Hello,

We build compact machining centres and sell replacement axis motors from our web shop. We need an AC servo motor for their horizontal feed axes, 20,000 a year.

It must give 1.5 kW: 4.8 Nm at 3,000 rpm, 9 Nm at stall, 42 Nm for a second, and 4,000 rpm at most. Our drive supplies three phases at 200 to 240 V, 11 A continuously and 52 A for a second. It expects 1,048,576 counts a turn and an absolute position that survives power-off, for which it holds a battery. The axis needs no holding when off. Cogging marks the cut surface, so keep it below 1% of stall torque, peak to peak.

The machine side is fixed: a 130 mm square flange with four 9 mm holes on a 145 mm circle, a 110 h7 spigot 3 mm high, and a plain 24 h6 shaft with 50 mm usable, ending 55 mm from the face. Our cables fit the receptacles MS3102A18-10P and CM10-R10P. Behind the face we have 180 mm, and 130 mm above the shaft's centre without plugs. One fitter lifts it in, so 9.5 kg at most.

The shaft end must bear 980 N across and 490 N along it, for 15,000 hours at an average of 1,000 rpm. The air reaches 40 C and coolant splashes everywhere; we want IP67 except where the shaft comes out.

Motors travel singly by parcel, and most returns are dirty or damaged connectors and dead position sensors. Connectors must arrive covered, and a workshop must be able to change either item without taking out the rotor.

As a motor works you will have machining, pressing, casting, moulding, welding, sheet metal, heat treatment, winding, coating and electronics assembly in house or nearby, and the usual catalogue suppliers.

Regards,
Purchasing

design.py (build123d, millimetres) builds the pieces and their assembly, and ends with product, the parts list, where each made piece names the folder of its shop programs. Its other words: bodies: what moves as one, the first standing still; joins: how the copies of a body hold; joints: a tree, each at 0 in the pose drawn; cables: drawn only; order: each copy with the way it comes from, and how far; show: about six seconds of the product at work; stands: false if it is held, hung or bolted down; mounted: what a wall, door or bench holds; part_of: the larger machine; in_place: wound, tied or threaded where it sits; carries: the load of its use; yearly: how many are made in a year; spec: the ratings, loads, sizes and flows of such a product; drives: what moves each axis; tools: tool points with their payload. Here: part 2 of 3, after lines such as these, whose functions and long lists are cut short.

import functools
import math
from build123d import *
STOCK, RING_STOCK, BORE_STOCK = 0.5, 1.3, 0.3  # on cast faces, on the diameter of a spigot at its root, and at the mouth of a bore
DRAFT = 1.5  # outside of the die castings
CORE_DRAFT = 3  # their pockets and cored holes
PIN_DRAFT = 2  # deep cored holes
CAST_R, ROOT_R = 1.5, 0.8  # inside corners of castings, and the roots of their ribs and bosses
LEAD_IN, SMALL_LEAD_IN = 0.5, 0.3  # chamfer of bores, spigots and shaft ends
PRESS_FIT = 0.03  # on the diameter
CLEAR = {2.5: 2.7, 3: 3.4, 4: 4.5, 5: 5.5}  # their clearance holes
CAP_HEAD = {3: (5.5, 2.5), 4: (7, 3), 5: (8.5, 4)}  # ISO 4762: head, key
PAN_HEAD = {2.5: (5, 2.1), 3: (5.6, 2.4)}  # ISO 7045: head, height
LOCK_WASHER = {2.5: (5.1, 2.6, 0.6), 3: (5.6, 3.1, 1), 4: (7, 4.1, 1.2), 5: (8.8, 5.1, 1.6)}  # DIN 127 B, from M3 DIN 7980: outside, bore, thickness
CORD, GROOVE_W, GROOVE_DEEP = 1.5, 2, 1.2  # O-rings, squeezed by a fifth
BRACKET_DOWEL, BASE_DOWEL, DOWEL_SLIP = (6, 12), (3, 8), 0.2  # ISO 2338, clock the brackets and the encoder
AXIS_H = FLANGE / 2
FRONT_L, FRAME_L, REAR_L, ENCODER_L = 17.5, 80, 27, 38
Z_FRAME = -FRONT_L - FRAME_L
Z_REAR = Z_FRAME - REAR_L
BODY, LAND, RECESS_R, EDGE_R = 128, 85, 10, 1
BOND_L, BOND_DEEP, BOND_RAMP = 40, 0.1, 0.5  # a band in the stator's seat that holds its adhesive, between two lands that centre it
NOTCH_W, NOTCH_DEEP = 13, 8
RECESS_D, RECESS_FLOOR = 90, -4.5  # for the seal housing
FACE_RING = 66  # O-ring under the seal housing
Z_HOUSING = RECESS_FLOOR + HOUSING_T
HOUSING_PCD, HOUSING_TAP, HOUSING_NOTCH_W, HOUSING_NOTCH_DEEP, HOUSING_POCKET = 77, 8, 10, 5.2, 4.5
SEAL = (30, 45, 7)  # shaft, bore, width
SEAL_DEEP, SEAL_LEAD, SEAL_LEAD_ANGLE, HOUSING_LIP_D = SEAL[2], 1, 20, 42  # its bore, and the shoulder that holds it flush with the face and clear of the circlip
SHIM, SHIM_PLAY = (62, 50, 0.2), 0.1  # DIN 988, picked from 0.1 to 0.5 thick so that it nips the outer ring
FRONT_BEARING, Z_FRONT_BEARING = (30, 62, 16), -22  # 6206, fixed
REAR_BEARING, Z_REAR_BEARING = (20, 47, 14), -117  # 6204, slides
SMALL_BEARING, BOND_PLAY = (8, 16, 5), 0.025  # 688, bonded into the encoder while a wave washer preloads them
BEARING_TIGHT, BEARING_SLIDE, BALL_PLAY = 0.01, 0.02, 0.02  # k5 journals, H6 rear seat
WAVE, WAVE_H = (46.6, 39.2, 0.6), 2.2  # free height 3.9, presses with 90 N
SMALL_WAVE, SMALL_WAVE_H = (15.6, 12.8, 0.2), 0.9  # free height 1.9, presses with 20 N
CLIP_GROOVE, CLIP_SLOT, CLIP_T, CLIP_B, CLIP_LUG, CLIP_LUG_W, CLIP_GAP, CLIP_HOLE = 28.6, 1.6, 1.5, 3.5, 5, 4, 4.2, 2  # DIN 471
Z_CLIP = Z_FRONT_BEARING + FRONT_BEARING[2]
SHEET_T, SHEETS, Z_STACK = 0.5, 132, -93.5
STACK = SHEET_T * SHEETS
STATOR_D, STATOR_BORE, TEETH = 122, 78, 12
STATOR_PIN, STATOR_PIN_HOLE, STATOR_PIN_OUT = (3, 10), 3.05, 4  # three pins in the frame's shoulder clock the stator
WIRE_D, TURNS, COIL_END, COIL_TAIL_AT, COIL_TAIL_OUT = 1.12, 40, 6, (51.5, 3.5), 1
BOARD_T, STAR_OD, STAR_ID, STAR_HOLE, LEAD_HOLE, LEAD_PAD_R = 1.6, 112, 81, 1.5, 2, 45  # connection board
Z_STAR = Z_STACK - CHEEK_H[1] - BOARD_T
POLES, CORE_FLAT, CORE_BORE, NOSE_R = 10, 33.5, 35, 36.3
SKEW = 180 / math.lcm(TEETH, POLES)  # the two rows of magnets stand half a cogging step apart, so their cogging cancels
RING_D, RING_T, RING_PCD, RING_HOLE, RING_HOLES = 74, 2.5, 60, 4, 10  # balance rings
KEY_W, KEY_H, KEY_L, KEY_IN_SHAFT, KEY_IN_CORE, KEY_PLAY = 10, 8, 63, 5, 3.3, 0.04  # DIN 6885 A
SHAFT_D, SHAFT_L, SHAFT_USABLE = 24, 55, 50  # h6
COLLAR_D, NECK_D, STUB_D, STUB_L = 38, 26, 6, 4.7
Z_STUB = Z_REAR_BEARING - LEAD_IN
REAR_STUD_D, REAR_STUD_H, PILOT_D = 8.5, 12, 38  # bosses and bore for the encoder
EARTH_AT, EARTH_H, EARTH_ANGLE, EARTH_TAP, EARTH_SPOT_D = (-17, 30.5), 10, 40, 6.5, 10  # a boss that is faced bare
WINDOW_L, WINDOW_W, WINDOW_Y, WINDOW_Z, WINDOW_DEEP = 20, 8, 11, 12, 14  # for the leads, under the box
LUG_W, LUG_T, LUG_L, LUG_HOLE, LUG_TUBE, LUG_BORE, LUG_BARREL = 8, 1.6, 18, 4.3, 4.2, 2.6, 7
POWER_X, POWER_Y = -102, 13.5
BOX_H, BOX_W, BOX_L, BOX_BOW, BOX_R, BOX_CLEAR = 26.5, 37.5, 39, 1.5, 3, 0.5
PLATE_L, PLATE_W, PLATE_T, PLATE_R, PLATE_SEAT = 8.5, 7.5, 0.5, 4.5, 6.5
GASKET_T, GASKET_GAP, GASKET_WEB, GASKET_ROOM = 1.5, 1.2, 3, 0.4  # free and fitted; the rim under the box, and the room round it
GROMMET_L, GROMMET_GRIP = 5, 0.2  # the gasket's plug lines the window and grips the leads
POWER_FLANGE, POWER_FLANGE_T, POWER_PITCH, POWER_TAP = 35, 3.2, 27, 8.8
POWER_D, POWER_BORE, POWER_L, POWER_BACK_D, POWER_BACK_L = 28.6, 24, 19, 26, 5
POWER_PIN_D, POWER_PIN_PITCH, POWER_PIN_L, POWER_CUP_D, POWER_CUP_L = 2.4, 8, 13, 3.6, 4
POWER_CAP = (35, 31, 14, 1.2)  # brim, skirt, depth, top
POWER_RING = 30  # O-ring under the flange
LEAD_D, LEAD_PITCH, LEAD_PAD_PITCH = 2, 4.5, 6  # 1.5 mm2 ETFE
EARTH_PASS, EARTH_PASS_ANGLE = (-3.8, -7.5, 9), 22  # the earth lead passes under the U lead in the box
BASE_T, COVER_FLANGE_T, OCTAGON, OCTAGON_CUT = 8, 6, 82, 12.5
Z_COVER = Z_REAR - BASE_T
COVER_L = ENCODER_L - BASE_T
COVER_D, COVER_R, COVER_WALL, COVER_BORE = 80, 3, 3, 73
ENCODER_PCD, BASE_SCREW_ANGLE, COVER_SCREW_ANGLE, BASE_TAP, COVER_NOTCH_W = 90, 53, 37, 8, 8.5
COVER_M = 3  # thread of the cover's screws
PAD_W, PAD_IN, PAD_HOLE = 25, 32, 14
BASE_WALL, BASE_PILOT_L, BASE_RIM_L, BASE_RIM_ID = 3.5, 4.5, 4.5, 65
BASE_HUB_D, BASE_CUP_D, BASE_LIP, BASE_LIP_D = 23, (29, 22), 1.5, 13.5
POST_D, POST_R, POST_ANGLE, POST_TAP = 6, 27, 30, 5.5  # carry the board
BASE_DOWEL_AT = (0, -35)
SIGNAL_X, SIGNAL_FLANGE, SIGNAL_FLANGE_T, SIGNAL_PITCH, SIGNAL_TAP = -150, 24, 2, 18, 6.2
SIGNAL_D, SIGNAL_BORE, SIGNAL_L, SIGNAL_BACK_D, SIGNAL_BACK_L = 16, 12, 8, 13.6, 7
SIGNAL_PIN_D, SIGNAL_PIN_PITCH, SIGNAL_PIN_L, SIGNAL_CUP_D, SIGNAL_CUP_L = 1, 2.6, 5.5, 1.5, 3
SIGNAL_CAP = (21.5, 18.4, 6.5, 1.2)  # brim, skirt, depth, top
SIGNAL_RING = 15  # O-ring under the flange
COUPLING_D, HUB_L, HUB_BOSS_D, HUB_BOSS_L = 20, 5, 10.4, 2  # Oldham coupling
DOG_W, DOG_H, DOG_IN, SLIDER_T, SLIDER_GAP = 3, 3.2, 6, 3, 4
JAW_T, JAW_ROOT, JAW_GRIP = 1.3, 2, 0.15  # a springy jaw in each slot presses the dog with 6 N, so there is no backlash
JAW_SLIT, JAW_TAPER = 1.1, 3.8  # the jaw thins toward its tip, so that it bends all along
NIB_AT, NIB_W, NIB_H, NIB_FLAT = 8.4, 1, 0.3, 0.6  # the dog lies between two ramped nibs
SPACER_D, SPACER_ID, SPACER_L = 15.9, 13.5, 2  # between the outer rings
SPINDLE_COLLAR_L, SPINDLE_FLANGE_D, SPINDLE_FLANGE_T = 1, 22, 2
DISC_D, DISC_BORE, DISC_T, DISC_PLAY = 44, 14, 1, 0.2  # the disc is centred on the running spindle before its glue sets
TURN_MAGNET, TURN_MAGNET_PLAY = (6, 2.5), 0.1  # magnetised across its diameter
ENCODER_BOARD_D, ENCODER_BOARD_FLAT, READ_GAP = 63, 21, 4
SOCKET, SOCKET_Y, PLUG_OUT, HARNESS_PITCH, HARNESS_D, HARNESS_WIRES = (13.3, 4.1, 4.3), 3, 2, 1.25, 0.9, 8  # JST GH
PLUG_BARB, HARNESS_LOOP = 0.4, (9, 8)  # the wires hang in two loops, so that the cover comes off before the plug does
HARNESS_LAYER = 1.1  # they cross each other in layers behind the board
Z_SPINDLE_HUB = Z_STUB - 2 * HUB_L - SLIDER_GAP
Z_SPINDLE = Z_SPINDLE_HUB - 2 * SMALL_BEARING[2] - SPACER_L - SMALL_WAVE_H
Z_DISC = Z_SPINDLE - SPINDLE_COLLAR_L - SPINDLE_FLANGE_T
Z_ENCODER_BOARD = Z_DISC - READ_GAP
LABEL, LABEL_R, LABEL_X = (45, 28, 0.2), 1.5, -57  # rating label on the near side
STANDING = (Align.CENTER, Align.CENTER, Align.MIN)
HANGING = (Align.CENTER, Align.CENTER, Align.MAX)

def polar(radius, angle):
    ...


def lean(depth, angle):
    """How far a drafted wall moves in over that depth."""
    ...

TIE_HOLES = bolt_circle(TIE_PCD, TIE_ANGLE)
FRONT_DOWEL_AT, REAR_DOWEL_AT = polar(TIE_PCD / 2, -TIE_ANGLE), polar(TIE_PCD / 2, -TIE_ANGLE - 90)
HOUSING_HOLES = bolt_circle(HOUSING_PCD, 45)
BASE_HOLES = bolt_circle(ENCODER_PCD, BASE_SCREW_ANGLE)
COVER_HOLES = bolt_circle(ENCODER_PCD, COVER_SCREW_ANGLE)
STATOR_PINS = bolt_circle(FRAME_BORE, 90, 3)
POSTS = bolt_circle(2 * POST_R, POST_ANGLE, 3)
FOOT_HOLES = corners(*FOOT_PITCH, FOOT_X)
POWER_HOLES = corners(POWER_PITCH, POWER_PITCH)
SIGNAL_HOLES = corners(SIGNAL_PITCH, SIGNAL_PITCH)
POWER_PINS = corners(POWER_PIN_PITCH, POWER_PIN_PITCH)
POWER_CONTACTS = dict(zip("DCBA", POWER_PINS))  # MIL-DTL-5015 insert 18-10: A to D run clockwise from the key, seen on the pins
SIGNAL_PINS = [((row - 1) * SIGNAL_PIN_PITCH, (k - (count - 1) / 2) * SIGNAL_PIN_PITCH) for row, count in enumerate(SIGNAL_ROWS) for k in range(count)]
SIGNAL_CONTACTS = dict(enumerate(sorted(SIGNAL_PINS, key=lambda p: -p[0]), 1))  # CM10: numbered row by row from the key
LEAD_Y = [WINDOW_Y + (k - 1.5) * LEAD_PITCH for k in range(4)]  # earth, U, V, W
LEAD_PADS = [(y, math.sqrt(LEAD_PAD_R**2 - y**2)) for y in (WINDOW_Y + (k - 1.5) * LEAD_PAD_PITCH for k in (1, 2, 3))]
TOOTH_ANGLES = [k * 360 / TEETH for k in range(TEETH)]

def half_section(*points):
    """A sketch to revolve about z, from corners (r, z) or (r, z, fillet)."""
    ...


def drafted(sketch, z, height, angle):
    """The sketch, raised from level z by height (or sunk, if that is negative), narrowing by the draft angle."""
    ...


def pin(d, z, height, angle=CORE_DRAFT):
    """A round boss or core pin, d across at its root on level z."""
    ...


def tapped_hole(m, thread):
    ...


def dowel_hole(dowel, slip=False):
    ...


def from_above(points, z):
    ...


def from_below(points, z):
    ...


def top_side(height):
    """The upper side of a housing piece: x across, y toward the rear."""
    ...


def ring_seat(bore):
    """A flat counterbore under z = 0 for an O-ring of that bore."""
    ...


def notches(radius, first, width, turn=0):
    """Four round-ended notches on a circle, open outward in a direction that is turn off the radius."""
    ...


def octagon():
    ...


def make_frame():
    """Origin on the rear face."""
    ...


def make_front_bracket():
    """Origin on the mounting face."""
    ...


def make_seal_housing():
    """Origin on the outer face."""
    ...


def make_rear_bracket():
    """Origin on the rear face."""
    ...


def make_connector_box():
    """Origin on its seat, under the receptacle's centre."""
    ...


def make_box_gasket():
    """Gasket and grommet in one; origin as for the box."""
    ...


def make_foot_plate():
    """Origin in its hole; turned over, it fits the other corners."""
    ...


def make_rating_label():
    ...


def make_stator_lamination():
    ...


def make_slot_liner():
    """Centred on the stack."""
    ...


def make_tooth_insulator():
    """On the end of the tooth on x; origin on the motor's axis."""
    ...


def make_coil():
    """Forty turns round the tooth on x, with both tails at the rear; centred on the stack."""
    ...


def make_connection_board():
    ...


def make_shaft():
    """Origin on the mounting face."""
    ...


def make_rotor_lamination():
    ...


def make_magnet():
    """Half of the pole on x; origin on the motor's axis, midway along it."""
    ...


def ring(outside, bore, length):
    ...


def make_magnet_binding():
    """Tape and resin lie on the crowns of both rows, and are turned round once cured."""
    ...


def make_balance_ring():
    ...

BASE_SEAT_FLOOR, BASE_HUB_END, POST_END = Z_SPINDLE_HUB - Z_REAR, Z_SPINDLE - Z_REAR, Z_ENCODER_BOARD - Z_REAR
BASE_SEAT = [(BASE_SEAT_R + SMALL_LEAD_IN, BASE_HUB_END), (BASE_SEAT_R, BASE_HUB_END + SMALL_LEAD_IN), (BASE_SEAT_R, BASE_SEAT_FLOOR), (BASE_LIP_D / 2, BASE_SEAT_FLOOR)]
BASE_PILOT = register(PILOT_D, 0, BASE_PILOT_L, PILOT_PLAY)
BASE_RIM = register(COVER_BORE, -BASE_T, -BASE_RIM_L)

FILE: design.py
@functools.cache
def encoder_base_casting():
    """Parted on the face toward the cover."""
    joint, rim_end, pilot_end = -BASE_T - STOCK, -BASE_T - BASE_RIM_L - STOCK, BASE_PILOT_L + STOCK
    cup, hub, rim, seat = BASE_SEAT_FLOOR + BASE_LIP, BASE_HUB_D / 2, BASE_RIM_ID / 2, SMALL_BEARING[1] / 2 - BORE_STOCK
    with BuildPart() as base:
        add(drafted(octagon(), joint, STOCK - joint, DRAFT))
        for d, root, length in ((PILOT_D, STOCK, BASE_PILOT_L), (COVER_BORE, joint, -BASE_RIM_L)):
            add(pin(d + RING_STOCK, root, length))
            fillet(base.edges().filter_by(GeomType.CIRCLE).filter_by(lambda e: abs(2 * e.radius - d - RING_STOCK) < 0.01), ROOT_R)
        add(pin(BASE_HUB_D + 2, rim_end, BASE_HUB_END - rim_end))
        revolve(half_section((hub, BASE_HUB_END), (hub + lean(BASE_HUB_END - joint, CORE_DRAFT), joint, CAST_R), (BASE_CUP_D[0] / 2 + 1.5, -BASE_WALL, CAST_R),
                             (rim - lean(rim_end + BASE_WALL, CORE_DRAFT), -BASE_WALL, CAST_R), (rim, rim_end), (rim, BASE_HUB_END)), Axis.Z, mode=Mode.SUBTRACT)
        revolve(half_section((0, pilot_end), (BASE_CUP_D[0] / 2, pilot_end), (BASE_CUP_D[1] / 2, cup, CAST_R), (BASE_LIP_D / 2 - 0.15, cup), (BASE_LIP_D / 2, BASE_SEAT_FLOOR - STOCK),
                             (seat - lean(BASE_HUB_END - BASE_SEAT_FLOOR, PIN_DRAFT), BASE_SEAT_FLOOR - STOCK), (seat, BASE_HUB_END), (0, BASE_HUB_END)), Axis.Z, mode=Mode.SUBTRACT)
        with Locations(POSTS):
            add(pin(POST_D + 2 * lean(POST_END, DRAFT), -1, POST_END - STOCK + 1, DRAFT))
    return base.part


def make_encoder_base():
    """Origin on the face toward the rear bracket."""
    far, rim_end = OCTAGON, BASE_RIM[0][1]
    with BuildPart() as base:
        add(encoder_base_casting())
        revolve(half_section((0, BASE_PILOT_L + 1), (0, BASE_PILOT_L), *BASE_PILOT, (far, 0), (far, BASE_PILOT_L + 1)), Axis.Z, mode=Mode.SUBTRACT)
        revolve(half_section((BASE_RIM_ID / 2 - 0.5, rim_end - 1), (BASE_RIM_ID / 2 - 0.5, rim_end), *BASE_RIM, (far, -BASE_T), (far, rim_end - 1)), Axis.Z, mode=Mode.SUBTRACT)
        revolve(half_section((0, BASE_HUB_END), *BASE_SEAT[:-1], (0, BASE_SEAT_FLOOR)), Axis.Z, mode=Mode.SUBTRACT)
        split(bisect_by=Plane.XY.offset(POST_END))
        with Locations(BASE_HOLES):
            Hole(CLEAR[4] / 2)
        with Locations(COVER_HOLES):
            Hole(COVER_M / 2)
        with Locations(from_below(POSTS, POST_END)):
            add(tapped_hole(2.5, POST_TAP), mode=Mode.SUBTRACT)
        with Locations(from_above([BASE_DOWEL_AT], 0)):
            add(dowel_hole(BASE_DOWEL, slip=True), mode=Mode.SUBTRACT)
    return base.part


COVER_SEAT = [(COVER_BORE / 2 + LEAD_IN, 0), (COVER_BORE / 2, -LEAD_IN), (COVER_BORE / 2, -BASE_RIM_L - LEAD_IN)]
PAD_CENTRE = (0, Z_COVER - SIGNAL_X)  # on the top side


def pad_core():
    """A side core for the receptacle's hole."""
    with BuildPart() as core:
        with Locations(top_side(OCTAGON / 2)):
            with Locations(PAD_CENTRE):
                for length in (PAD_IN - OCTAGON / 2 - 2, OCTAGON / 2):
                    add(pin(PAD_HOLE - STOCK, 0, length, math.copysign(CORE_DRAFT, -length)))
    return core.part


@functools.cache
def encoder_cover_casting():
    """Parted on its open face."""
    inside, floor, seat_end = COVER_BORE / 2 - BORE_STOCK, COVER_WALL - COVER_L, COVER_SEAT[-1][1] - LEAD_IN
    with BuildSketch() as flange:
        add(octagon())
        add(notches(ENCODER_PCD / 2, BASE_SCREW_ANGLE, COVER_NOTCH_W), mode=Mode.SUBTRACT)
    with BuildSketch() as pad:
        with Locations((0, PAD_IN - 2)):
            Rectangle(PAD_W + lean(COVER_L, DRAFT), OCTAGON / 2 - PAD_IN + 2.3 + lean(COVER_L, DRAFT), align=(Align.CENTER, Align.MIN))
        fillet(pad.vertices(), EDGE_R + 0.5)
    with BuildSketch() as inner_pad:
        with Locations((0, PAD_IN - lean(floor - seat_end, DRAFT))):
            Rectangle(PAD_W - 1, COVER_D / 2 - PAD_IN - 1, align=(Align.CENTER, Align.MIN))
    with BuildPart() as cover:
        add(drafted(flange.sketch, STOCK, -COVER_FLANGE_T - STOCK, DRAFT))
        revolve(half_section((0, 0), (COVER_D / 2, 0), (COVER_D / 2 - lean(COVER_L, DRAFT), -COVER_L, COVER_R), (0, -COVER_L)), Axis.Z)
        add(drafted(pad.sketch, STOCK, -COVER_L - STOCK, DRAFT))
        fillet(cover.edges().filter_by(lambda e: e.is_interior), ROOT_R)
        revolve(half_section((0, STOCK), (inside, STOCK), (inside - lean(floor, PIN_DRAFT), floor, CAST_R), (0, floor)), Axis.Z, mode=Mode.SUBTRACT)
        add(drafted(inner_pad.sketch, floor - 1, seat_end - floor + 1, PIN_DRAFT))
        add(pad_core(), mode=Mode.SUBTRACT)
    return cover.part


def make_encoder_cover():
    """Origin on its open face."""
    with BuildPart() as cover:
        add(encoder_cover_casting())
        revolve(half_section((0, 1), (OCTAGON, 1), (OCTAGON, 0), *COVER_SEAT, (0, COVER_SEAT[-1][1])), Axis.Z, mode=Mode.SUBTRACT)
        with Locations(top_side(OCTAGON / 2)):
            Box(OCTAGON, OCTAGON, 2, align=STANDING, mode=Mode.SUBTRACT)
            with Locations(PAD_CENTRE):
                Cylinder(PAD_HOLE / 2, OCTAGON / 2 - PAD_IN + 2, align=HANGING, mode=Mode.SUBTRACT)
                add(ring_seat(SIGNAL_RING), mode=Mode.SUBTRACT)
                with Locations(SIGNAL_HOLES):
                    add(tapped_hole(2.5, SIGNAL_TAP), mode=Mode.SUBTRACT)
        with Locations(COVER_HOLES):
            Hole(CLEAR[COVER_M] / 2)
    return cover.part


def spindle_outline():
    """Corners (r, z) from the coupling's end to the disc's pilot; z = 0 bears on the rear bearing. The hub stops on the js5 journal's end, and so spares the balls."""
    c, stub, journal, pilot = SMALL_LEAD_IN, (STUB_D + PRESS_FIT) / 2, SMALL_BEARING[0] / 2, (DISC_BORE - DISC_PLAY) / 2
    step, seat = Z_SPINDLE_HUB - Z_SPINDLE, Z_DISC - Z_SPINDLE
    tip, end = step + STUB_L, seat - DISC_T - LEAD_IN
    return [(stub - c, tip), (stub, tip - c), (stub, step), (journal - c, step), (journal, step - c), (journal, 0), (HUB_BOSS_D / 2, 0), (HUB_BOSS_D / 2, -SPINDLE_COLLAR_L),
            (SPINDLE_FLANGE_D / 2, -SPINDLE_COLLAR_L), (SPINDLE_FLANGE_D / 2, seat), (pilot, seat), (pilot, end + c), (pilot - c, end)]


SPINDLE_END = spindle_outline()[-1][1]
MAGNET_SEAT_D = TURN_MAGNET[0] + TURN_MAGNET_PLAY


def make_encoder_spindle():
    outline = spindle_outline()
    with BuildPart() as spindle:
        revolve(half_section((0, outline[0][1]), *outline, (0, SPINDLE_END)), Axis.Z)
        with Locations((0, 0, SPINDLE_END)):
            Cylinder(MAGNET_SEAT_D / 2, TURN_MAGNET[1], align=STANDING, mode=Mode.SUBTRACT)
    return spindle.part


def make_bearing_spacer():
    return ring(SPACER_D, SPACER_ID, SPACER_L)


def dogs():
    with BuildSketch() as sketch:
        Rectangle(COUPLING_D, DOG_W)
        Rectangle(2 * DOG_IN, COUPLING_D, mode=Mode.SUBTRACT)
        Circle(COUPLING_D / 2, mode=Mode.INTERSECT)
    return sketch.sketch


def make_coupling_hub():
    """Origin on the boss that bears on its shoulder."""
    with BuildPart() as hub:
        Cylinder(HUB_BOSS_D / 2, HUB_BOSS_L, align=STANDING)
        with Locations((0, 0, HUB_BOSS_L)):
            Cylinder(COUPLING_D / 2, HUB_L - HUB_BOSS_L, align=STANDING)
        extrude(Pos(0, 0, HUB_L) * dogs(), DOG_H)
        Hole(STUB_D / 2)
    return hub.part


def make_coupling_slider():
    """Origin in its middle. Two slits free one flank of each slot as a jaw."""
    flank = DOG_W / 2 + NIB_H
    with BuildSketch() as slot:
        with Locations((DOG_IN - LEAD_IN, 0)):
            Rectangle(COUPLING_D / 2, 2 * flank, align=(Align.MIN, Align.CENTER))
        fillet(slot.vertices().group_by(Axis.X)[0].sort_by(Axis.Y)[0], LEAD_IN)
        for y, turn in ((flank - JAW_SLIT / 2, 0), (flank + JAW_T + JAW_SLIT / 2, -JAW_TAPER)):
            with Locations(Pos(JAW_ROOT, y) * Rot(0, 0, turn) * Pos(COUPLING_D / 2, 0)):
                SlotOverall(COUPLING_D, JAW_SLIT)
    with BuildPart() as nibs:
        with BuildSketch(Plane.YZ.offset(NIB_AT)):
            for side, high in ((-1, NIB_H), (1, NIB_H + JAW_GRIP)):
                with Locations((side * flank, 0)):
                    Trapezoid(SLIDER_T, high, math.degrees(math.atan2(2 * high, SLIDER_T - NIB_FLAT)), rotation=side * 90, align=(Align.CENTER, Align.MIN))
        extrude(amount=NIB_W)
    with BuildPart() as slider:
        with BuildSketch():
            Circle(COUPLING_D / 2)
            with PolarLocations(0, 4):
                add(slot.sketch, mode=Mode.SUBTRACT)
        extrude(amount=SLIDER_T / 2, both=True)
        with PolarLocations(0, 4):
            add(nibs.part)
    return slider.part


def make_encoder_board():
    """Its top carries the light source and the sensors, and faces the disc."""
    with BuildPart() as board:
        with BuildSketch():
            Circle(ENCODER_BOARD_D / 2)
            with Locations((0, ENCODER_BOARD_FLAT)):
                Rectangle(ENCODER_BOARD_D, ENCODER_BOARD_D, align=(Align.CENTER, Align.MIN), mode=Mode.SUBTRACT)
            with Locations(POSTS):
                Circle(CLEAR[2.5] / 2, mode=Mode.SUBTRACT)
        extrude(amount=BOARD_T)
    return board.part


# ---------------------------------------------------------------- bought parts

def make_cap_screw(m, length):
    head, key = CAP_HEAD[m]
    with BuildPart() as screw:
        Cylinder(head / 2, m, align=STANDING)
        chamfer(screw.edges().sort_by(Axis.Z)[-1], 0.08 * m)
        Cylinder(m / 2, length, align=HANGING)
        chamfer(screw.edges().sort_by(Axis.Z)[0], 0.12 * m)
        with BuildSketch(Plane.XY.offset(m)):
            RegularPolygon(key / 2, 6, major_radius=False)
        extrude(amount=-0.55 * m, mode=Mode.SUBTRACT)
    return screw.part


def make_pan_screw(m, length):
    head, high = PAN_HEAD[m]
    with BuildPart() as screw:
        Cylinder(head / 2, high, align=STANDING)
        fillet(screw.edges().sort_by(Axis.Z)[-1], 0.55 * high)
        Cylinder(m / 2, length, align=HANGING)
        chamfer(screw.edges().sort_by(Axis.Z)[0], 0.12 * m)
        with BuildSketch(Plane.XY.offset(high)):
            Rectangle(0.55 * head, 0.12 * head)
            Rectangle(0.12 * head, 0.55 * head)
        extrude(amount=-0.6 * high, mode=Mode.SUBTRACT)
    return screw.part


def make_lock_washer(m):
    """Pressed flat under its screw."""
    outside, bore, thick = LOCK_WASHER[m]
    with BuildPart() as washer:
        add(ring(outside, bore, thick))
        with Locations(Location((outside / 2, 0, thick / 2), (30, 0, 0))):
            Box(outside / 2, 0.2 * thick, 4 * thick, mode=Mode.SUBTRACT)
    return washer.part


def make_dowel(d, length):
    with BuildPart() as dowel:
        Cylinder(d / 2, length, align=STANDING)
        chamfer(dowel.edges().filter_by(GeomType.CIRCLE), 0.1 * d)
    return dowel.part


def make_o_ring(bore):
    with BuildPart() as o_ring:
        Torus((bore + CORD) / 2, CORD / 2)
    return o_ring.part


def make_bearing_ring(size, outer):
    """The outer ring carries the seals and the row of balls, which runs in the inner ring's groove."""
    bore, outside, wide = size
    room = (outside - bore) / 2
    race, shoulder, ball = bore / 2 + 0.32 * room, outside / 2 - 0.32 * room, 0.29 * room
    with BuildPart() as part:
        with BuildSketch(Plane.XZ) as section:
            with Locations((shoulder if outer else bore / 2, 0)):
                Rectangle(0.32 * room, wide, align=(Align.MIN, Align.MIN))
            chamfer(section.vertices().group_by(Axis.X)[-1 if outer else 0], SMALL_LEAD_IN)
            with Locations(((bore + room) / 2, wide / 2)):
                Circle(ball if outer else ball + BALL_PLAY, mode=Mode.ADD if outer else Mode.SUBTRACT)
            if outer:
                with Locations((race + 0.2, 0.08 * wide), (race + 0.2, 0.92 * wide)):
                    Rectangle(shoulder - race, 0.08 * wide, align=(Align.MIN, Align.CENTER))
        revolve(axis=Axis.Z)
    return part.part


def make_oil_seal():
    """The closed back lies on z = 0 and faces the bearing; the lip and its garter spring face +z, the oil and coolant outside."""
    r, room, w = SEAL[0] / 2, (SEAL[1] - SEAL[0]) / 2, SEAL[2]
    case = [(0.93, 0), (1, 0.1), (1, 0.9), (0.93, 1), (0.76, 1), (0.72, 0.95), (0.72, 0.28)]
    lip = [(0.3, 0.28), (0.25, 0.42), (0.3, 0.56), (0.3, 0.76), (0.36, 0.8), (0.36, 0.88), (0.3, 0.95), (0.23, 0.95), (0, 0.72), (0.205, 0.28), (0.22, 0)]
    with BuildPart() as seal:
        with BuildSketch(Plane.XZ):
            Polygon(*[(r + a * room, b * w) for a, b in case], *[(r + a * w, b * w) for a, b in lip], align=None)
            with Locations((r + 0.34 * w, 0.66 * w)):
                Circle(0.07 * w)
        revolve(axis=Axis.Z)
    return seal.part


def make_shim():
    return ring(SHIM[0] - SHIM_PLAY, *SHIM[1:])


def make_wave_washer(size, high):
    """At its working height."""
    outside, bore, thick = size
    rise = (high - thick) / 2
    rims = [Edge.make_spline([(*polar(d / 2, a), rise + polar(rise, 3 * a)[0]) for a in range(0, 360, 10)], periodic=True) for d in (bore, outside)]
    with BuildPart() as washer:
        extrude(Face.make_surface_from_curves(*rims), thick, dir=(0, 0, 1))
    return washer.part


def make_circlip():
    inner, across = CLIP_GROOVE / 2, (CLIP_GAP + CLIP_LUG_W) / 2
    with BuildPart() as clip:
        with BuildSketch() as flat:
            with Locations((0, 0.2 * CLIP_B)):
                Circle(inner + 0.8 * CLIP_B)
            with Locations((-across, -0.6 * inner), (across, -0.6 * inner)):
                Rectangle(CLIP_LUG_W, inner + CLIP_LUG, align=(Align.CENTER, Align.MAX))
            Circle(inner + CLIP_LUG, mode=Mode.INTERSECT)
            Circle(inner, mode=Mode.SUBTRACT)
            Rectangle(CLIP_GAP, inner + 2 * CLIP_LUG, align=(Align.CENTER, Align.MAX), mode=Mode.SUBTRACT)
            fillet(flat.vertices(), 0.15 * CLIP_B)
            down = math.sqrt((inner + CLIP_LUG - CLIP_HOLE) ** 2 - across**2)
            with Locations((-across, -down), (across, -down)):
                Circle(CLIP_HOLE / 2, mode=Mode.SUBTRACT)
        extrude(amount=CLIP_T)
    return clip.part


def make_key():
    with BuildPart() as key:
        with BuildSketch():
            SlotOverall(KEY_L, KEY_W)
        extrude(amount=KEY_H)
        chamfer([e for face in key.faces().filter_by(Axis.Z) for e in face.edges()], LEAD_IN)
    return key.part


def make_earth_lug():
    end = LUG_L - LUG_W / 2
    with BuildPart() as lug:
        with BuildSketch():
            Circle(LUG_W / 2)
            with Locations((LUG_W / 4, 0)):
                Rectangle(LUG_W / 2 + 0.2, LUG_W)
            Circle(LUG_HOLE / 2, mode=Mode.SUBTRACT)
        extrude(amount=LUG_T)
        with BuildSketch(Plane.YZ.offset(LUG_W / 2)):
            with Locations((0, LUG_T / 2)):
                RectangleRounded(LUG_W, LUG_T, 0.2 * LUG_T)
        with BuildSketch(Plane.YZ.offset(end - LUG_BARREL)):
            with Locations((0, LUG_TUBE / 2)):
                RectangleRounded(LUG_TUBE, LUG_TUBE, LUG_TUBE / 2 - 0.02)
        loft()
        with BuildSketch(Plane.YZ.offset(end - LUG_BARREL)):
            with Locations((0, LUG_TUBE / 2)):
                Circle(LUG_TUBE / 2)
                Circle(LUG_BORE / 2, mode=Mode.SUBTRACT)
        extrude(amount=LUG_BARREL)
    return lug.part


def square_flange(side, holes, hole_d, centre_d, thick):
    with BuildPart() as flange:
        with BuildSketch():
            RectangleRounded(side, side, side / 2 - holes[0][0])
            Circle(centre_d / 2, mode=Mode.SUBTRACT)
            with Locations(holes):
                Circle(hole_d / 2, mode=Mode.SUBTRACT)
        extrude(amount=thick)
    return flange.part


def receptacle_shell(flange, thick, d, bore, length, back_d, back_l):
    """Origin under the flange; the barrel has a key that lets the plug in one way only."""
    top = thick + length
    with BuildPart() as shell:
        add(flange)
        revolve(half_section((bore / 2, -back_l), (back_d / 2, -back_l), (back_d / 2, 0), (d / 2, 0), (d / 2, top - LEAD_IN), (d / 2 - LEAD_IN, top), (bore / 2, top)), Axis.Z)
        with Locations((bore / 2, 0, thick)):
            Box(bore / 10, bore / 10, length - 1, align=STANDING)
    return shell.part


def receptacle_insert(bore, back_l, thick, pins, pin_d):
    with BuildPart() as insert:
        with BuildSketch(Plane.XY.offset(-back_l)):
            Circle(bore / 2)
            with Locations(pins):
                Circle(pin_d / 2, mode=Mode.SUBTRACT)
        extrude(amount=back_l + thick)
    return insert.part


def receptacle_pin(d, top, back_l, cup_d, cup_l):
    """A round-nosed pin with a solder cup behind the insert."""
    end, cup = -back_l - cup_l, cup_d / 2 - 0.12 * cup_d
    with BuildPart() as contact:
        revolve(half_section((0, top), (d / 2, top, 0.4 * d), (d / 2, -back_l), (cup_d / 2, -back_l), (cup_d / 2, end), (cup, end), (cup, -back_l - 1), (0, -back_l - 1)), Axis.Z)
    return contact.part


def make_power_shell():
    flange = square_flange(POWER_FLANGE, POWER_HOLES, CLEAR[3], POWER_BORE, POWER_FLANGE_T)
    return receptacle_shell(flange, POWER_FLANGE_T, POWER_D, POWER_BORE, POWER_L, POWER_BACK_D, POWER_BACK_L)


def make_power_insert():
    return receptacle_insert(POWER_BORE, POWER_BACK_L, POWER_FLANGE_T, POWER_PINS, POWER_PIN_D)


def make_power_pin():
    return receptacle_pin(POWER_PIN_D, POWER_FLANGE_T + POWER_PIN_L, POWER_BACK_L, POWER_CUP_D, POWER_CUP_L)


def make_signal_shell():
    flange = square_flange(SIGNAL_FLANGE, SIGNAL_HOLES, CLEAR[2.5], SIGNAL_BORE, SIGNAL_FLANGE_T)
    return receptacle_shell(flange, SIGNAL_FLANGE_T, SIGNAL_D, SIGNAL_BORE, SIGNAL_L, SIGNAL_BACK_D, SIGNAL_BACK_L)


def make_signal_insert():
    return receptacle_insert(SIGNAL_BORE, SIGNAL_BACK_L, SIGNAL_FLANGE_T, SIGNAL_PINS, SIGNAL_PIN_D)


def make_signal_pin():
    return receptacle_pin(SIGNAL_PIN_D, SIGNAL_FLANGE_T + SIGNAL_PIN_L, SIGNAL_BACK_L, SIGNAL_CUP_D, SIGNAL_CUP_L)


def make_dust_cap(size, barrel):
    """Origin on the barrel's end."""
    brim, skirt, deep, top = size
    with BuildPart() as cap:
        revolve(half_section((0, 0), (barrel / 2, 0), (barrel / 2, -deep), (skirt / 2, -deep), (skirt / 2, 0), (brim / 2, 0), (brim / 2, top, top / 2), (0, top)), Axis.Z)
    return cap.part


def make_code_disc():
    return ring(DISC_D, DISC_BORE, DISC_T)


def make_turn_magnet():
    with BuildPart() as magnet:
        Cylinder(TURN_MAGNET[0] / 2, TURN_MAGNET[1], align=STANDING)
        chamfer(magnet.edges().filter_by(GeomType.CIRCLE), 0.15)
    return magnet.part


PLUG = SOCKET[0] - 2, SOCKET[1] - 1 + PLUG_OUT, SOCKET[2] - 1.5


def make_harness_plug():
    """Origin at the socket's mouth, on the board; its latch keys it, and catches in the socket's roof."""
    with BuildPart() as plug:
        with Locations((0, PLUG_OUT - PLUG[1] / 2, SOCKET[2] / 2)):
            Box(*PLUG)
        with BuildSketch(Plane.YZ):
            tip, top, catch = PLUG_OUT - PLUG[1], SOCKET[2] - PLUG_BARB, -SOCKET[1] / 3
            Polygon((tip, SOCKET[2] / 2), (PLUG_OUT, SOCKET[2] / 2), (PLUG_OUT, top), (catch, top), (catch, SOCKET[2]), (catch - PLUG_BARB, SOCKET[2]), (tip, top), align=None)
        extrude(amount=PLUG[0] / 6, both=True)
    return plug.part


def make_harness_socket():
    with BuildPart() as socket:
        Box(*SOCKET, align=(Align.CENTER, Align.MAX, Align.MIN))
        add(make_harness_plug(), mode=Mode.SUBTRACT)
    return socket.part


# ---------------------------------------------------------------- places

MOTOR = Pos(0, 0, AXIS_H) * Plane.YZ.location
OVER = Rot(180, 0, 0)
BOX = Pos(POWER_X, POWER_Y, AXIS_H + BODY / 2)

POWER = BOX * Pos(0, 0, BOX_H)
SIGNAL = Pos(SIGNAL_X, 0, AXIS_H + OCTAGON / 2)


def at(z, x=0, y=0, turn=0):
    """A place at station z, off the axis by x (across) and y (up)."""
    return MOTOR * Pos(x, y, z) * Rot(0, 0, turn)


BRACKET_RING, BASE_RING, COVER_RING = (d - 2 * CORD for d in (STATOR_D, PILOT_D, COVER_BORE))  # bores of the O-rings on the spigots
IN_SEAT = Pos(0, 0, -GROOVE_DEEP / 2)
MAGNET_PLACES = [(Z_STACK + STACK / 2 + row * STACK / 4, k * 360 / POLES + row * SKEW / 2) for row in (1, -1) for k in range(POLES)]  # station, angle

# the faces that screws bear on, z pointing out of the work
FRONT_SEATS = [at(-NOTCH_DEEP, *p) for p in TIE_HOLES]
REAR_SEATS = [at(Z_REAR, *p) * OVER for p in TIE_HOLES]
HOUSING_SEATS = [at(Z_HOUSING - HOUSING_NOTCH_DEEP, *p) for p in HOUSING_HOLES]
BASE_SEATS = [at(Z_COVER, *p) * OVER for p in BASE_HOLES]
COVER_SEATS = [at(Z_COVER - COVER_FLANGE_T, *p) * OVER for p in COVER_HOLES]
BOARD_SEATS = [at(Z_ENCODER_BOARD - BOARD_T, *p) * OVER for p in POSTS]
FOOT_SEATS = [BOX * Pos(*p, PLATE_SEAT + PLATE_T) for p in FOOT_HOLES]
POWER_SEATS = [POWER * Pos(*p, POWER_FLANGE_T) for p in POWER_HOLES]
SIGNAL_SEATS = [SIGNAL * Pos(*p, SIGNAL_FLANGE_T) for p in SIGNAL_HOLES]
EARTH_LUG = at(Z_REAR + EARTH_H, *EARTH_AT, EARTH_ANGLE)
EARTH_SEAT = EARTH_LUG * Pos(0, 0, LUG_T)
PLATE_TURNS = [Pos(0, 0, -PLATE_T), Rot(0, 180, 0), Pos(0, 0, -PLATE_T) * Rot(0, 0, 180), OVER]
HARNESS = at(Z_ENCODER_BOARD - BOARD_T, 0, SOCKET_Y) * OVER
ON_WASHER = {m: Pos(0, 0, size[2]) for m, size in LOCK_WASHER.items()}

if __name__ == "__main__":
    stator_sheet, rotor_sheet, liner, insulator = make_stator_lamination(), make_rotor_lamination(), make_slot_liner(), make_tooth_insulator()
    coil, magnet, balance_ring, hub, plate = make_coil(), make_magnet(), make_balance_ring(), make_coupling_hub(), make_foot_plate()
    small_inner, small_outer = make_bearing_ring(SMALL_BEARING, False), make_bearing_ring(SMALL_BEARING, True)
    power_pin, signal_pin, bracket_ring = make_power_pin(), make_signal_pin(), make_o_ring(BRACKET_RING)
    washer = {m: make_lock_washer(m) for m in LOCK_WASHER}
    middle, small_seats = Z_STACK + STACK / 2, (Z_SPINDLE, Z_SPINDLE_HUB - SMALL_BEARING[2])
    assembly = Compound(children=[
        at(Z_FRAME) * make_frame(),  # Frame-1
        at(0) * make_front_bracket(),  # Front bracket-1
        at(Z_HOUSING) * make_seal_housing(),  # Seal housing-1
        at(Z_REAR) * make_rear_bracket(),  # Rear bracket-1
        Pos(LABEL_X, -BODY / 2, AXIS_H) * Rot(90, 0, 0) * make_rating_label(),  # Rating label-1
        *[at(z - BRACKET_DOWEL[1] / 2, *p) * make_dowel(*BRACKET_DOWEL) for z, p in ((-FRONT_L, FRONT_DOWEL_AT), (Z_FRAME, REAR_DOWEL_AT))],  # Bracket dowel
        at(Z_REAR - BASE_DOWEL[1] / 2, *BASE_DOWEL_AT) * make_dowel(*BASE_DOWEL),  # Base dowel-1
        *[at(z) * bracket_ring for z in (-FRONT_L - GROOVE_W / 2, Z_FRAME + GROOVE_W / 2)],  # Bracket O-ring
        at(RECESS_FLOOR) * IN_SEAT * make_o_ring(FACE_RING),  # Housing O-ring-1
        at(Z_HOUSING - SEAL_DEEP) * make_oil_seal(),  # Oil seal-1
        *[place * washer[5] for place in FRONT_SEATS + REAR_SEATS],  # Lock washer M5
        *[place * ON_WASHER[5] * make_cap_screw(5, 20) for place in FRONT_SEATS],  # Front screw
        *[place * ON_WASHER[5] * make_cap_screw(5, 40) for place in REAR_SEATS],  # Rear screw
        *[place * ON_WASHER[4] * make_cap_screw(4, 10) for place in HOUSING_SEATS],  # Housing screw

        *[at(Z_STACK + k * SHEET_T) * stator_sheet for k in range(SHEETS)],  # Stator lamination
        *[at(Z_STACK + STACK + STATOR_PIN_OUT - STATOR_PIN[1], *p) * make_dowel(*STATOR_PIN) for p in STATOR_PINS],  # Stator pin
        *[at(middle, turn=a) * turn * liner for a in TOOTH_ANGLES for turn in (Pos(), OVER)],  # Slot liner
        *[at(z, turn=a) * turn * insulator for z, turn in ((Z_STACK + STACK, Pos()), (Z_STACK, OVER)) for a in TOOTH_ANGLES],  # Tooth insulator
        *[at(middle, turn=a) * coil for a in TOOTH_ANGLES],  # Coil
        at(Z_STAR) * make_connection_board(),  # Connection board-1

        at(0) * make_shaft(),  # Shaft-1
        at(middle, 0, CORE_BORE / 2 - KEY_IN_SHAFT) * Rot(-90, 0, 90) * make_key(),  # Key-1
        *[at(Z_STACK + STACK - k * SHEET_T) * (Pos(0, 0, -SHEET_T) if k < SHEETS / 2 else Rot(0, 180, 0)) * rotor_sheet for k in range(SHEETS)],  # Rotor lamination
        *[at(z) * balance_ring for z in (Z_STACK + STACK, Z_STACK - RING_T)],  # Balance ring
        *[at(z, turn=a) * magnet for z, a in MAGNET_PLACES],  # Magnet
        at(Z_STACK) * make_magnet_binding(),  # Magnet binding-1
        at(Z_FRONT_BEARING) * make_bearing_ring(FRONT_BEARING, False),  # Front bearing inner-1
        at(Z_FRONT_BEARING) * make_bearing_ring(FRONT_BEARING, True),  # Front bearing outer-1
        at(Z_CLIP) * make_circlip(),  # Circlip-1
        at(Z_CLIP) * make_shim(),  # Shim-1
        at(Z_REAR_BEARING) * make_bearing_ring(REAR_BEARING, False),  # Rear bearing inner-1
        at(Z_REAR_BEARING) * make_bearing_ring(REAR_BEARING, True),  # Rear bearing outer-1
        at(Z_REAR_BEARING - WAVE_H) * make_wave_washer(WAVE, WAVE_H),  # Wave washer-1

        EARTH_LUG * make_earth_lug(),  # Earth lug-1
        EARTH_SEAT * ON_WASHER[4] * make_cap_screw(4, 8),  # Earth screw-1
        *[place * washer[4] for place in [*BASE_SEATS, EARTH_SEAT, *HOUSING_SEATS]],  # Lock washer M4
        BOX * make_connector_box(),  # Connector box-1
        BOX * make_box_gasket(),  # Box gasket-1
        *[place * turn * plate for place, turn in zip(FOOT_SEATS, PLATE_TURNS)],  # Foot plate
        *[place * washer[3] for place in FOOT_SEATS + POWER_SEATS + COVER_SEATS],  # Lock washer M3
        *[place * ON_WASHER[3] * make_cap_screw(3, 12) for place in FOOT_SEATS + POWER_SEATS],  # Box screw
        POWER * IN_SEAT * make_o_ring(POWER_RING),  # Power O-ring-1
        POWER * make_power_shell(),  # Power shell-1
        POWER * make_power_insert(),  # Power insert-1
        *[POWER * Pos(*p) * power_pin for p in POWER_PINS],  # Power pin
        POWER * Pos(0, 0, POWER_FLANGE_T + POWER_L) * make_dust_cap(POWER_CAP, POWER_D),  # Power cap-1

        at(Z_STUB) * OVER * hub,  # Coupling hub-1
        at(Z_SPINDLE_HUB, turn=90) * hub,  # Coupling hub-2
        at(Z_SPINDLE_HUB + HUB_L + SLIDER_GAP / 2) * make_coupling_slider(),  # Coupling slider-1
        at(Z_REAR) * make_encoder_base(),  # Encoder base-1
        at(Z_REAR + GROOVE_W / 2) * make_o_ring(BASE_RING),  # Base O-ring-1
        *[place * ON_WASHER[4] * make_cap_screw(4, 16) for place in BASE_SEATS],  # Base screw
        *[at(z) * small_inner for z in small_seats],  # Encoder bearing inner
        *[at(z) * small_outer for z in small_seats],  # Encoder bearing outer
        at(Z_SPINDLE + SMALL_BEARING[2] + SMALL_WAVE_H) * make_bearing_spacer(),  # Bearing spacer-1
        at(Z_SPINDLE + SMALL_BEARING[2]) * make_wave_washer(SMALL_WAVE, SMALL_WAVE_H),  # Encoder wave washer-1
        at(Z_SPINDLE) * make_encoder_spindle(),  # Encoder spindle-1
        at(Z_DISC - DISC_T) * make_code_disc(),  # Code disc-1
        at(Z_SPINDLE + SPINDLE_END) * make_turn_magnet(),  # Turn magnet-1
        at(Z_ENCODER_BOARD - BOARD_T) * make_encoder_board(),  # Encoder board-1
        *[place * washer[2.5] for place in BOARD_SEATS + SIGNAL_SEATS],  # Small lock washer
        *[place * ON_WASHER[2.5] * make_pan_screw(2.5, 6) for place in BOARD_SEATS],  # Board screw
        HARNESS * make_harness_socket(),  # Harness socket-1
        HARNESS * make_harness_plug(),  # Harness plug-1
        at(Z_COVER - GROOVE_W / 2) * make_o_ring(COVER_RING),  # Cover O-ring-1
        at(Z_COVER) * make_encoder_cover(),  # Encoder cover-1
        *[place * ON_WASHER[3] * make_pan_screw(3, 12) for place in COVER_SEATS],  # Cover screw
        SIGNAL * IN_SEAT * make_o_ring(SIGNAL_RING),  # Signal O-ring-1
        SIGNAL * make_signal_shell(),  # Signal shell-1
        SIGNAL * make_signal_insert(),  # Signal insert-1
        *[SIGNAL * Pos(*p) * signal_pin for p in SIGNAL_PINS],  # Signal pin
        *[place * ON_WASHER[2.5] * make_pan_screw(2.5, 8) for place in SIGNAL_SEATS],  # Signal screw
        SIGNAL * Pos(0, 0, SIGNAL_FLANGE_T + SIGNAL_L) * make_dust_cap(SIGNAL_CAP, SIGNAL_D),  # Signal cap-1
    ])


# ---------------------------------------------------------------- product

FORE, AFT, UP, DOWN = [1, 0, 0], [-1, 0, 0], [0, 0, 1], [0, 0, -1]


def copies(name, last, first=1):
    return [f"{name}-{k}" for k in range(first, last + 1)]


def put(names, way, travel=30):
    return {"put": names if isinstance(names, list) else [names], "from": way, "travel": travel}


def screw_in(screws, washers, way, travel):
    """Each screw comes with its spring washer captive on it."""
    groups = [{"group": name, "steps": [{"put": [name]}, put(washer, [-v for v in way], travel)]} for name, washer in zip(screws, washers)]
    return [step for group in groups for step in (group, put("@" + group["group"], way, travel))]


def stacked(sheets, way):
    return [{"put": sheets[:1]}, *(put(sheet, way, 5) for sheet in sheets[1:])]


def made(folder, material, finish, **more):
    return {"folder": folder, "material": material, "finish": finish, **more}


def bought(name, material, finish, grams, **more):
    return {"bought": name, "material": material, "finish": finish, "grams": grams, **more}


def screw(name):
    return {"bought": name, "finish": "zinc steel"}


def o_ring(bore):
    return {"bought": f"ORING {bore:g}x{CORD}", "material": "rubber NBR", "finish": "black rubber"}


def lock_washer(m, grams):
    outside, bore, thick = LOCK_WASHER[m]
    standard = "DIN 127 B" if m < 3 else "DIN 7980, square section"
    return bought(f"captive spring lock washer M{m}, {standard}, {bore} x {outside} x {thick}", "zinc steel", "zinc steel", grams)


def point(place, *local):
    return list((place * Pos(*local)).position)


def power_lead(inside, y, contact, colour, in_box=()):
    """From the rear bracket's inside, up through the grommet and the box, into a solder cup."""
    # it is cut 25 longer, so that the receptacle lifts out for soldering; the slack is folded into the box
    return {"d": LEAD_D, "finish": f"{colour} plastic", "through": [
        *(["frame", *stop] for stop in inside), *(["frame", [Z_REAR + WINDOW_Z, y, AXIS_H + BODY / 2 + z], UP] for z in (-GROMMET_L - 2, GASKET_T + 0.5)),
        *(["frame", *stop] for stop in in_box), ["frame", point(POWER, *POWER_CONTACTS[contact], -POWER_BACK_L - POWER_CUP_L + 1), UP]]}


def from_pad(x, y):
    """A quarter bend from the connection board toward the window."""
    bend = Z_STAR - Z_REAR - WINDOW_Z
    return [(point(at(Z_STAR), x, y), AFT), (point(at(Z_STAR), x, y + bend, -bend), UP)]


def harness_wire(k, contact, colour, layer):
    """Down from way k + 1 of the plug, round a loop behind the board, and up past its flat into a solder cup."""
    x, pin_at = ((HARNESS_WIRES - 1) / 2 - k) * HARNESS_PITCH, SIGNAL_CONTACTS[contact]
    side, level = 1 if x > 0 else -1, SOCKET[2] / 2
    across, down, back = side * HARNESS_LOOP[0], HARNESS_LOOP[1], level + layer * HARNESS_LAYER
    turns = (((x, PLUG_OUT, level), DOWN), ((x, down, level), DOWN), ((across, down + abs(across - x), (level + back) / 2), [0, side, 0]), ((2 * across - x, down, back), UP),
             ((2 * across - x, 0, back), UP), ((pin_at[1], SOCKET_Y - ENCODER_BOARD_FLAT, back), UP))
    return {"d": HARNESS_D, "finish": f"{colour} plastic", "through": [
        *(["frame", point(HARNESS, *place), heading] for place, heading in turns),
        ["frame", point(SIGNAL, *pin_at, -SIGNAL_BACK_L - SIGNAL_CUP_L + 1), UP]]}


# the encoder's harness in the order of the plug's ways: the receptacle's contact, colour, layer
HARNESS_PINOUT = {"+5V": (8, "red", 1), "GND": (5, "black", 0), "BAT": (4, "orange", 2), "SD+": (6, "blue", 0), "SD-": (7, "purple", 3),
                  "RQ+": (1, "yellow", -1), "RQ-": (2, "white", -1), "SHIELD": (10, "green", -1)}
STATOR_SHEETS, ROTOR_SHEETS = copies("Stator lamination", SHEETS), copies("Rotor lamination", SHEETS)
LAND_SHEETS = round(((STACK - BOND_L) / 2 - BOND_RAMP) / SHEET_T)  # at each end of the stator
MAGNETS = copies("Magnet", len(MAGNET_PLACES))
BLACK = "#1d1d1f paint"  # outside only: the mounting face, the joints and the inside stay bare metal
POWER_RECEPTACLE = "box receptacle MS3102A18-10P, 4 pins, 500 V, 23 A"
SIGNAL_RECEPTACLE = "box receptacle CM10-R10P, 10 pins, 200 V, 3 A"
BEARING_6206 = "ball bearing 6206-2RS, 30 x 62 x 16"
BEARING_6204 = "ball bearing 6204-2RS, 20 x 47 x 14"
BEARING_688 = "ball bearing 688-ZZ, 8 x 16 x 5"

product = {
    "name": "AC servo motor, 130 flange, 1.5 kW",
    "yearly": 20000,
    "pieces": {
        "Frame": made("frame", "aluminium 6063-T6", BLACK),
        "Front bracket": made("front_bracket", "aluminium A380", BLACK),
        "Seal housing": made("seal_housing", "aluminium A380", "aluminium"),
        "Rear bracket": made("rear_bracket", "aluminium A380", BLACK),
        "Connector box": made("connector_box", "aluminium A380", BLACK),
        "Box gasket": made("box_gasket", "rubber NBR", "black rubber"),
        "Foot plate": made("foot_plate", "stainless steel 304", "stainless steel"),
        "Rating label": made("rating_label", "PET", "light grey plastic"),
        "Stator lamination": made("stator_lamination", "electrical steel M400-50A", "steel"),
        "Slot liner": made("slot_liner", "PET", "#f0ead6 plastic"),
        "Tooth insulator": made("tooth_insulator", "PPS-GF40", "#e3d3a8 plastic"),
        "Connection board": made("connection_board", "FR4", "green"),
        "Shaft": made("shaft", "steel C45", "bright steel"),
        "Rotor lamination": made("rotor_lamination", "electrical steel M400-50A", "steel"),
        "Balance ring": made("balance_ring", "stainless steel 304", "stainless steel"),
        "Coupling hub": made("coupling_hub", "sintered steel", "steel"),
        "Coupling slider": made("coupling_slider", "PPS-GF40", "#3a2f26 plastic", flexible=True),
        "Encoder base": made("encoder_base", "aluminium A380", BLACK),
        "Encoder cover": made("encoder_cover", "aluminium A380", BLACK),
        "Encoder spindle": made("encoder_spindle", "stainless steel 303", "stainless steel"),
        "Bearing spacer": made("bearing_spacer", "stainless steel 303", "stainless steel"),
        "Encoder board": made("encoder_board", "FR4", "green"),
        "Coil": bought(f"enamelled copper winding wire {WIRE_D} mm, class 200, 7.3 m for {TURNS} turns", "copper", "copper", 64),
        "Magnet": bought("sintered NdFeB segment N42SH, 32.5 x 20 x 4.7, crown R30, nickel-plated", "neodymium magnet", "nickel", 20.2),
        "Magnet binding": bought("resin-impregnated glass banding tape 0.3 mm, class H", "glass fibre in resin", "#d8d2a8 plastic", 14),
        "Front bearing inner": bought(BEARING_6206, "bearing steel 100Cr6", "bright steel", 65),
        "Front bearing outer": bought(BEARING_6206, "bearing steel 100Cr6", "bright steel", 135),
        "Rear bearing inner": bought(BEARING_6204, "bearing steel 100Cr6", "bright steel", 32),
        "Rear bearing outer": bought(BEARING_6204, "bearing steel 100Cr6", "bright steel", 74),
        "Encoder bearing inner": bought(BEARING_688, "bearing steel 100Cr6", "bright steel", 1.2),
        "Encoder bearing outer": bought(BEARING_688, "bearing steel 100Cr6", "bright steel", 2.8),
        "Oil seal": bought("rotary shaft seal 30 x 45 x 7, type A, fkm, with stainless garter", "rubber FKM", "black rubber", 14),
        "Circlip": bought("shaft circlip DIN 471 30 x 1.5, groove 28.6 x 1.6", "spring steel", "blackened spring steel", 3.2),
        "Wave washer": bought("wave spring washer for bearing 6204, 46.6 x 39.2 x 0.6, 90 N", "spring steel", "bright steel", 2.3, flexible=True),
        "Encoder wave washer": bought("wave spring washer for bearing 625, 15.6 x 12.8 x 0.2, 20 N", "spring steel", "bright steel", 0.1, flexible=True),
        "Shim": bought("shim ring 50 x 62 x 0.2, steel, DIN 988", "steel", "bright steel", 1.6),
        "Key": bought("parallel key DIN6885 A 10 x 8 x 63, steel C45", "steel C45", "bright steel", 38),
        "Code disc": bought("chrome-on-glass code disc 44 x 14 x 1, absolute, 20 bit", "glass", "chrome", 3.4),
        "Turn magnet": {"bought": "MAGNET 6x2.5"},
        "Harness socket": bought("JST GH board socket, 8 ways, side entry, 50 V, 1 A", "PA6", "#efe8d5 plastic", 0.3),
        "Harness plug": bought("JST GH plug with crimp contacts, 8 ways, 50 V, 1 A", "PBT", "white plastic", 0.2),
        "Power shell": bought(POWER_RECEPTACLE, "aluminium", BLACK, 24),
        "Power insert": bought(POWER_RECEPTACLE, "bakelite", "#1c2733 plastic", 6),
        "Power pin": bought(POWER_RECEPTACLE, "brass", "silver", 1.1),
        "Power cap": bought("dust cap EC-18 for thread 1 1/8-18", "LDPE", "#b3222a plastic", 2.6),
        "Signal shell": bought(SIGNAL_RECEPTACLE, "zinc", "nickel", 11),
        "Signal insert": bought(SIGNAL_RECEPTACLE, "PBT", "black plastic", 1.3),
        "Signal pin": bought(SIGNAL_RECEPTACLE, "brass", "gold", 0.1),
        "Signal cap": bought("dust cap EC-10 for a barrel of 16", "LDPE", "#b3222a plastic", 0.8),
        "Earth lug": bought("bare ring terminal 2.5 mm2, M4", "copper, tinned", "tin", 1.2),
        "Bracket O-ring": o_ring(BRACKET_RING),
        "Housing O-ring": o_ring(FACE_RING),
        "Base O-ring": o_ring(BASE_RING),
        "Cover O-ring": o_ring(COVER_RING),
        "Power O-ring": o_ring(POWER_RING),
        "Signal O-ring": o_ring(SIGNAL_RING),
        "Stator pin": {"bought": "ISO2338 3x10"},
        "Bracket dowel": {"bought": "ISO2338 6x12"},
        "Base dowel": {"bought": "ISO2338 3x8"},
        "Front screw": screw("ISO4762 M5x20"),
        "Rear screw": screw("ISO4762 M5x40"),
        "Housing screw": screw("ISO4762 M4x10"),
        "Base screw": screw("ISO4762 M4x16"),
        "Earth screw": screw("ISO4762 M4x8"),
        "Box screw": screw("ISO4762 M3x12"),
        "Cover screw": screw("ISO7045 M3x12"),
        "Signal screw": screw("ISO7045 M2.5x8"),
        "Board screw": screw("ISO7045 M2.5x6"),
        "Lock washer M5": lock_washer(5, 0.42),
        "Lock washer M4": lock_washer(4, 0.19),
        "Lock washer M3": lock_washer(3, 0.1),
        "Small lock washer": lock_washer(2.5, 0.07),
    },
    "bodies": {
        "frame": ["Frame-1"],
        # the encoder's spindle runs in bearings of its own, and the slider floats between the hubs; both turn with the shaft
        "rotor": ["Shaft-1", "Key-1", *ROTOR_SHEETS, *copies("Balance ring", 2), *MAGNETS, "Magnet binding-1", "Front bearing inner-1", "Rear bearing inner-1", "Circlip-1",
                  *copies("Coupling hub", 2), "Coupling slider-1", "Encoder spindle-1", *copies("Encoder bearing inner", 2), "Code disc-1", "Turn magnet-1"],
    },
    "joins": [
        # the sheets carry a bonding varnish and are baked into stacks, which are shrunk in and on
        *[[a, b, "glue"] for sheets in (STATOR_SHEETS, ROTOR_SHEETS) for a, b in zip(sheets, sheets[1:])],
        *[[sheet, "Frame-1", "press"] for sheet in STATOR_SHEETS[:LAND_SHEETS] + STATOR_SHEETS[-LAND_SHEETS:]],
        *[[sheet, "Shaft-1", "press"] for sheet in ROTOR_SHEETS],
        # a hot frame lets go of its shrink fit, so the stator's middle is bonded in: two-part epoxy for 180 C, on degreased metal, cured at 60 C
        *[[sheet, "Frame-1", "glue"] for sheet in STATOR_SHEETS[LAND_SHEETS:-LAND_SHEETS]],
        # trickled resin binds pins, liners, insulators and coils
        *[[name, sheet, "glue"] for name in copies("Stator pin", 3) for sheet in STATOR_SHEETS[-round((STATOR_PIN[1] - STATOR_PIN_OUT) / SHEET_T):]],
        *[[name, f"Coil-{k // 2 + 1}", "glue"] for k, name in enumerate(copies("Slot liner", 2 * TEETH))],
        *[[name, f"Coil-{k % TEETH + 1}", "glue"] for k, name in enumerate(copies("Tooth insulator", 2 * TEETH))],
        *[[name, STATOR_SHEETS[-1 if k < TEETH else 0], "glue"] for k, name in enumerate(copies("Tooth insulator", 2 * TEETH))],
        *[[name, "Connection board-1", "solder"] for name in copies("Coil", TEETH)],
        # each magnet is glued to all the sheets under it; the middle one is named
        *[[name, other, "glue"] for k, name in enumerate(MAGNETS) for other in (ROTOR_SHEETS[SHEETS // 4 + k // POLES * SHEETS // 2], "Magnet binding-1")],
        # key (P9), dowels (m6), encoder journal (js5), oil seal and caps are tight by their tolerances or as sold; they are drawn as they sit
        *[[name, "Shaft-1", "press"] for name in (*copies("Balance ring", 2), "Key-1", "Front bearing inner-1", "Rear bearing inner-1", "Coupling hub-1")],
        ["Circlip-1", "Shaft-1", "snap"],
        # the jaws grip the dogs, which still slide along and across them
        *[["Coupling slider-1", name, "clamp"] for name in copies("Coupling hub", 2)],
        ["Oil seal-1", "Seal housing-1", "press"],
        ["Bracket dowel-1", "Frame-1", "press"], ["Bracket dowel-2", "Frame-1", "press"], ["Base dowel-1", "Rear bracket-1", "press"],
        *[[name, "Encoder base-1", "glue"] for name in copies("Encoder bearing outer", 2)],
        *[[name, "Encoder spindle-1", "press"] for name in (*copies("Encoder bearing inner", 2), "Coupling hub-2")],
        ["Code disc-1", "Encoder spindle-1", "glue"], ["Turn magnet-1", "Encoder spindle-1", "glue"],
        ["Harness socket-1", "Encoder board-1", "solder"], ["Harness plug-1", "Harness socket-1", "snap"],
        ["Power cap-1", "Power shell-1", "press"], ["Signal cap-1", "Signal shell-1", "press"],
        ["Rating label-1", "Frame-1", "glue"],
    ],
    "joints": [{"name": "shaft", "type": "hinge", "on": "frame", "moves": "rotor", "at": [0, 0, AXIS_H], "axis": FORE}],
    # 0.82 N m/A warm: 4.8 N m at 3,000 rpm and 9 N m at stall with 11 A; 42 N m from cold with 52 A; 200 V of back-EMF at the top speed of 4,000 rpm.
    "drives": [{"joint": "shaft", "by": ["Coil-1", "Magnet-1"], "rated": 4.8, "peak": 42, "speed": 24000, "brake": False}],
    "tools": [{"on": "Shaft-1", "at": [SHAFT_L, 0, AXIS_H], "payload_kg": 100}],
    # Power: three phases of 200 to 240 V from the drive in the cabinet, 11 A at stall and 52 A for a second, on contacts A (U), B (V) and C (W) of the power receptacle;
    #   three leads of 1.5 mm2 to the connection board, which joins two branches of two coils a phase in a star. Contact D is earth, with its own lead, lug and screw.
    #   The motor never hangs on the mains: the drive's breaker, overcurrent trip and overload model protect it.
    # Encoder: 5 V, 0.15 A and the 3.6 V battery from the drive, a request pair, a data pair and the shield; eight wires from the signal receptacle to the board's plug; contacts 3 and 9 are spare.
    #   The board's own sensor reports the motor's temperature. There is no brake or fan; the stop button cuts the drive in the cabinet.
    "cables": [
        power_lead([(point(EARTH_LUG, LUG_L - LUG_W / 2 - 1, 0, LUG_TUBE / 2), [0, *polar(1, EARTH_ANGLE)])], LEAD_Y[0], "D", "green", [(point(BOX, *EARTH_PASS), [*polar(1, EARTH_PASS_ANGLE), 0])]),
        *[power_lead(from_pad(*pad), y, contact, colour) for pad, y, contact, colour in zip(LEAD_PADS, LEAD_Y[1:], "ABC", ("red", "white", "blue"))],
        *[harness_wire(k, *wire) for k, wire in enumerate(HARNESS_PINOUT.values())],
    ],
    "order": [
        {"put": ["Frame-1"]},
        {"group": "stator", "steps": [
            *stacked(STATOR_SHEETS, FORE), put(copies("Stator pin", 3), FORE, 10),
            put(copies("Slot liner", 2 * TEETH), FORE, 75),
            put(copies("Tooth insulator", TEETH), FORE, 10), put(copies("Tooth insulator", 2 * TEETH, TEETH + 1), AFT, 10),
            {"put": copies("Coil", TEETH), "in_place": "wound"},
            put("Connection board-1", AFT, 10)]},
        put("@stator", AFT, 90),
        put("Bracket dowel-1", FORE, 10), put("Bracket dowel-2", AFT, 10),
        {"group": "rotor core", "steps": stacked(ROTOR_SHEETS, AFT)},
        {"group": "rotor", "steps": [
            {"put": ["Shaft-1"]}, put("Balance ring-1", AFT, 105), put("Key-1", UP, 12), put("@rotor core", AFT, 100), put("Balance ring-2", AFT, 35),
            *[put(name, [0, *polar(1, angle)], 10) for name, (_, angle) in zip(MAGNETS, MAGNET_PLACES)],
            {"put": ["Magnet binding-1"], "in_place": "wound"},
            put(["Rear bearing inner-1", "Rear bearing outer-1"], AFT, 25), put("Coupling hub-1", AFT, 10)]},
        {"group": "seal housing", "steps": [{"put": ["Seal housing-1"]}, put("Oil seal-1", FORE, 12)]},
        {"group": "front", "steps": [
            {"put": ["Front bracket-1"]}, put(["Front bearing inner-1", "Front bearing outer-1"], FORE), put("@rotor", AFT, 85),
            put("Circlip-1", FORE, 65), put("Shim-1", FORE, 65), put("Housing O-ring-1", FORE, 65), put("@seal housing", FORE, 70),
            *screw_in(copies("Housing screw", 4), copies("Lock washer M4", 9, 6), FORE, 20), put("Bracket O-ring-1", AFT, 115)]},
        put("@front", FORE, 115),
        *screw_in(copies("Front screw", 4), copies("Lock washer M5", 4), FORE, 35),
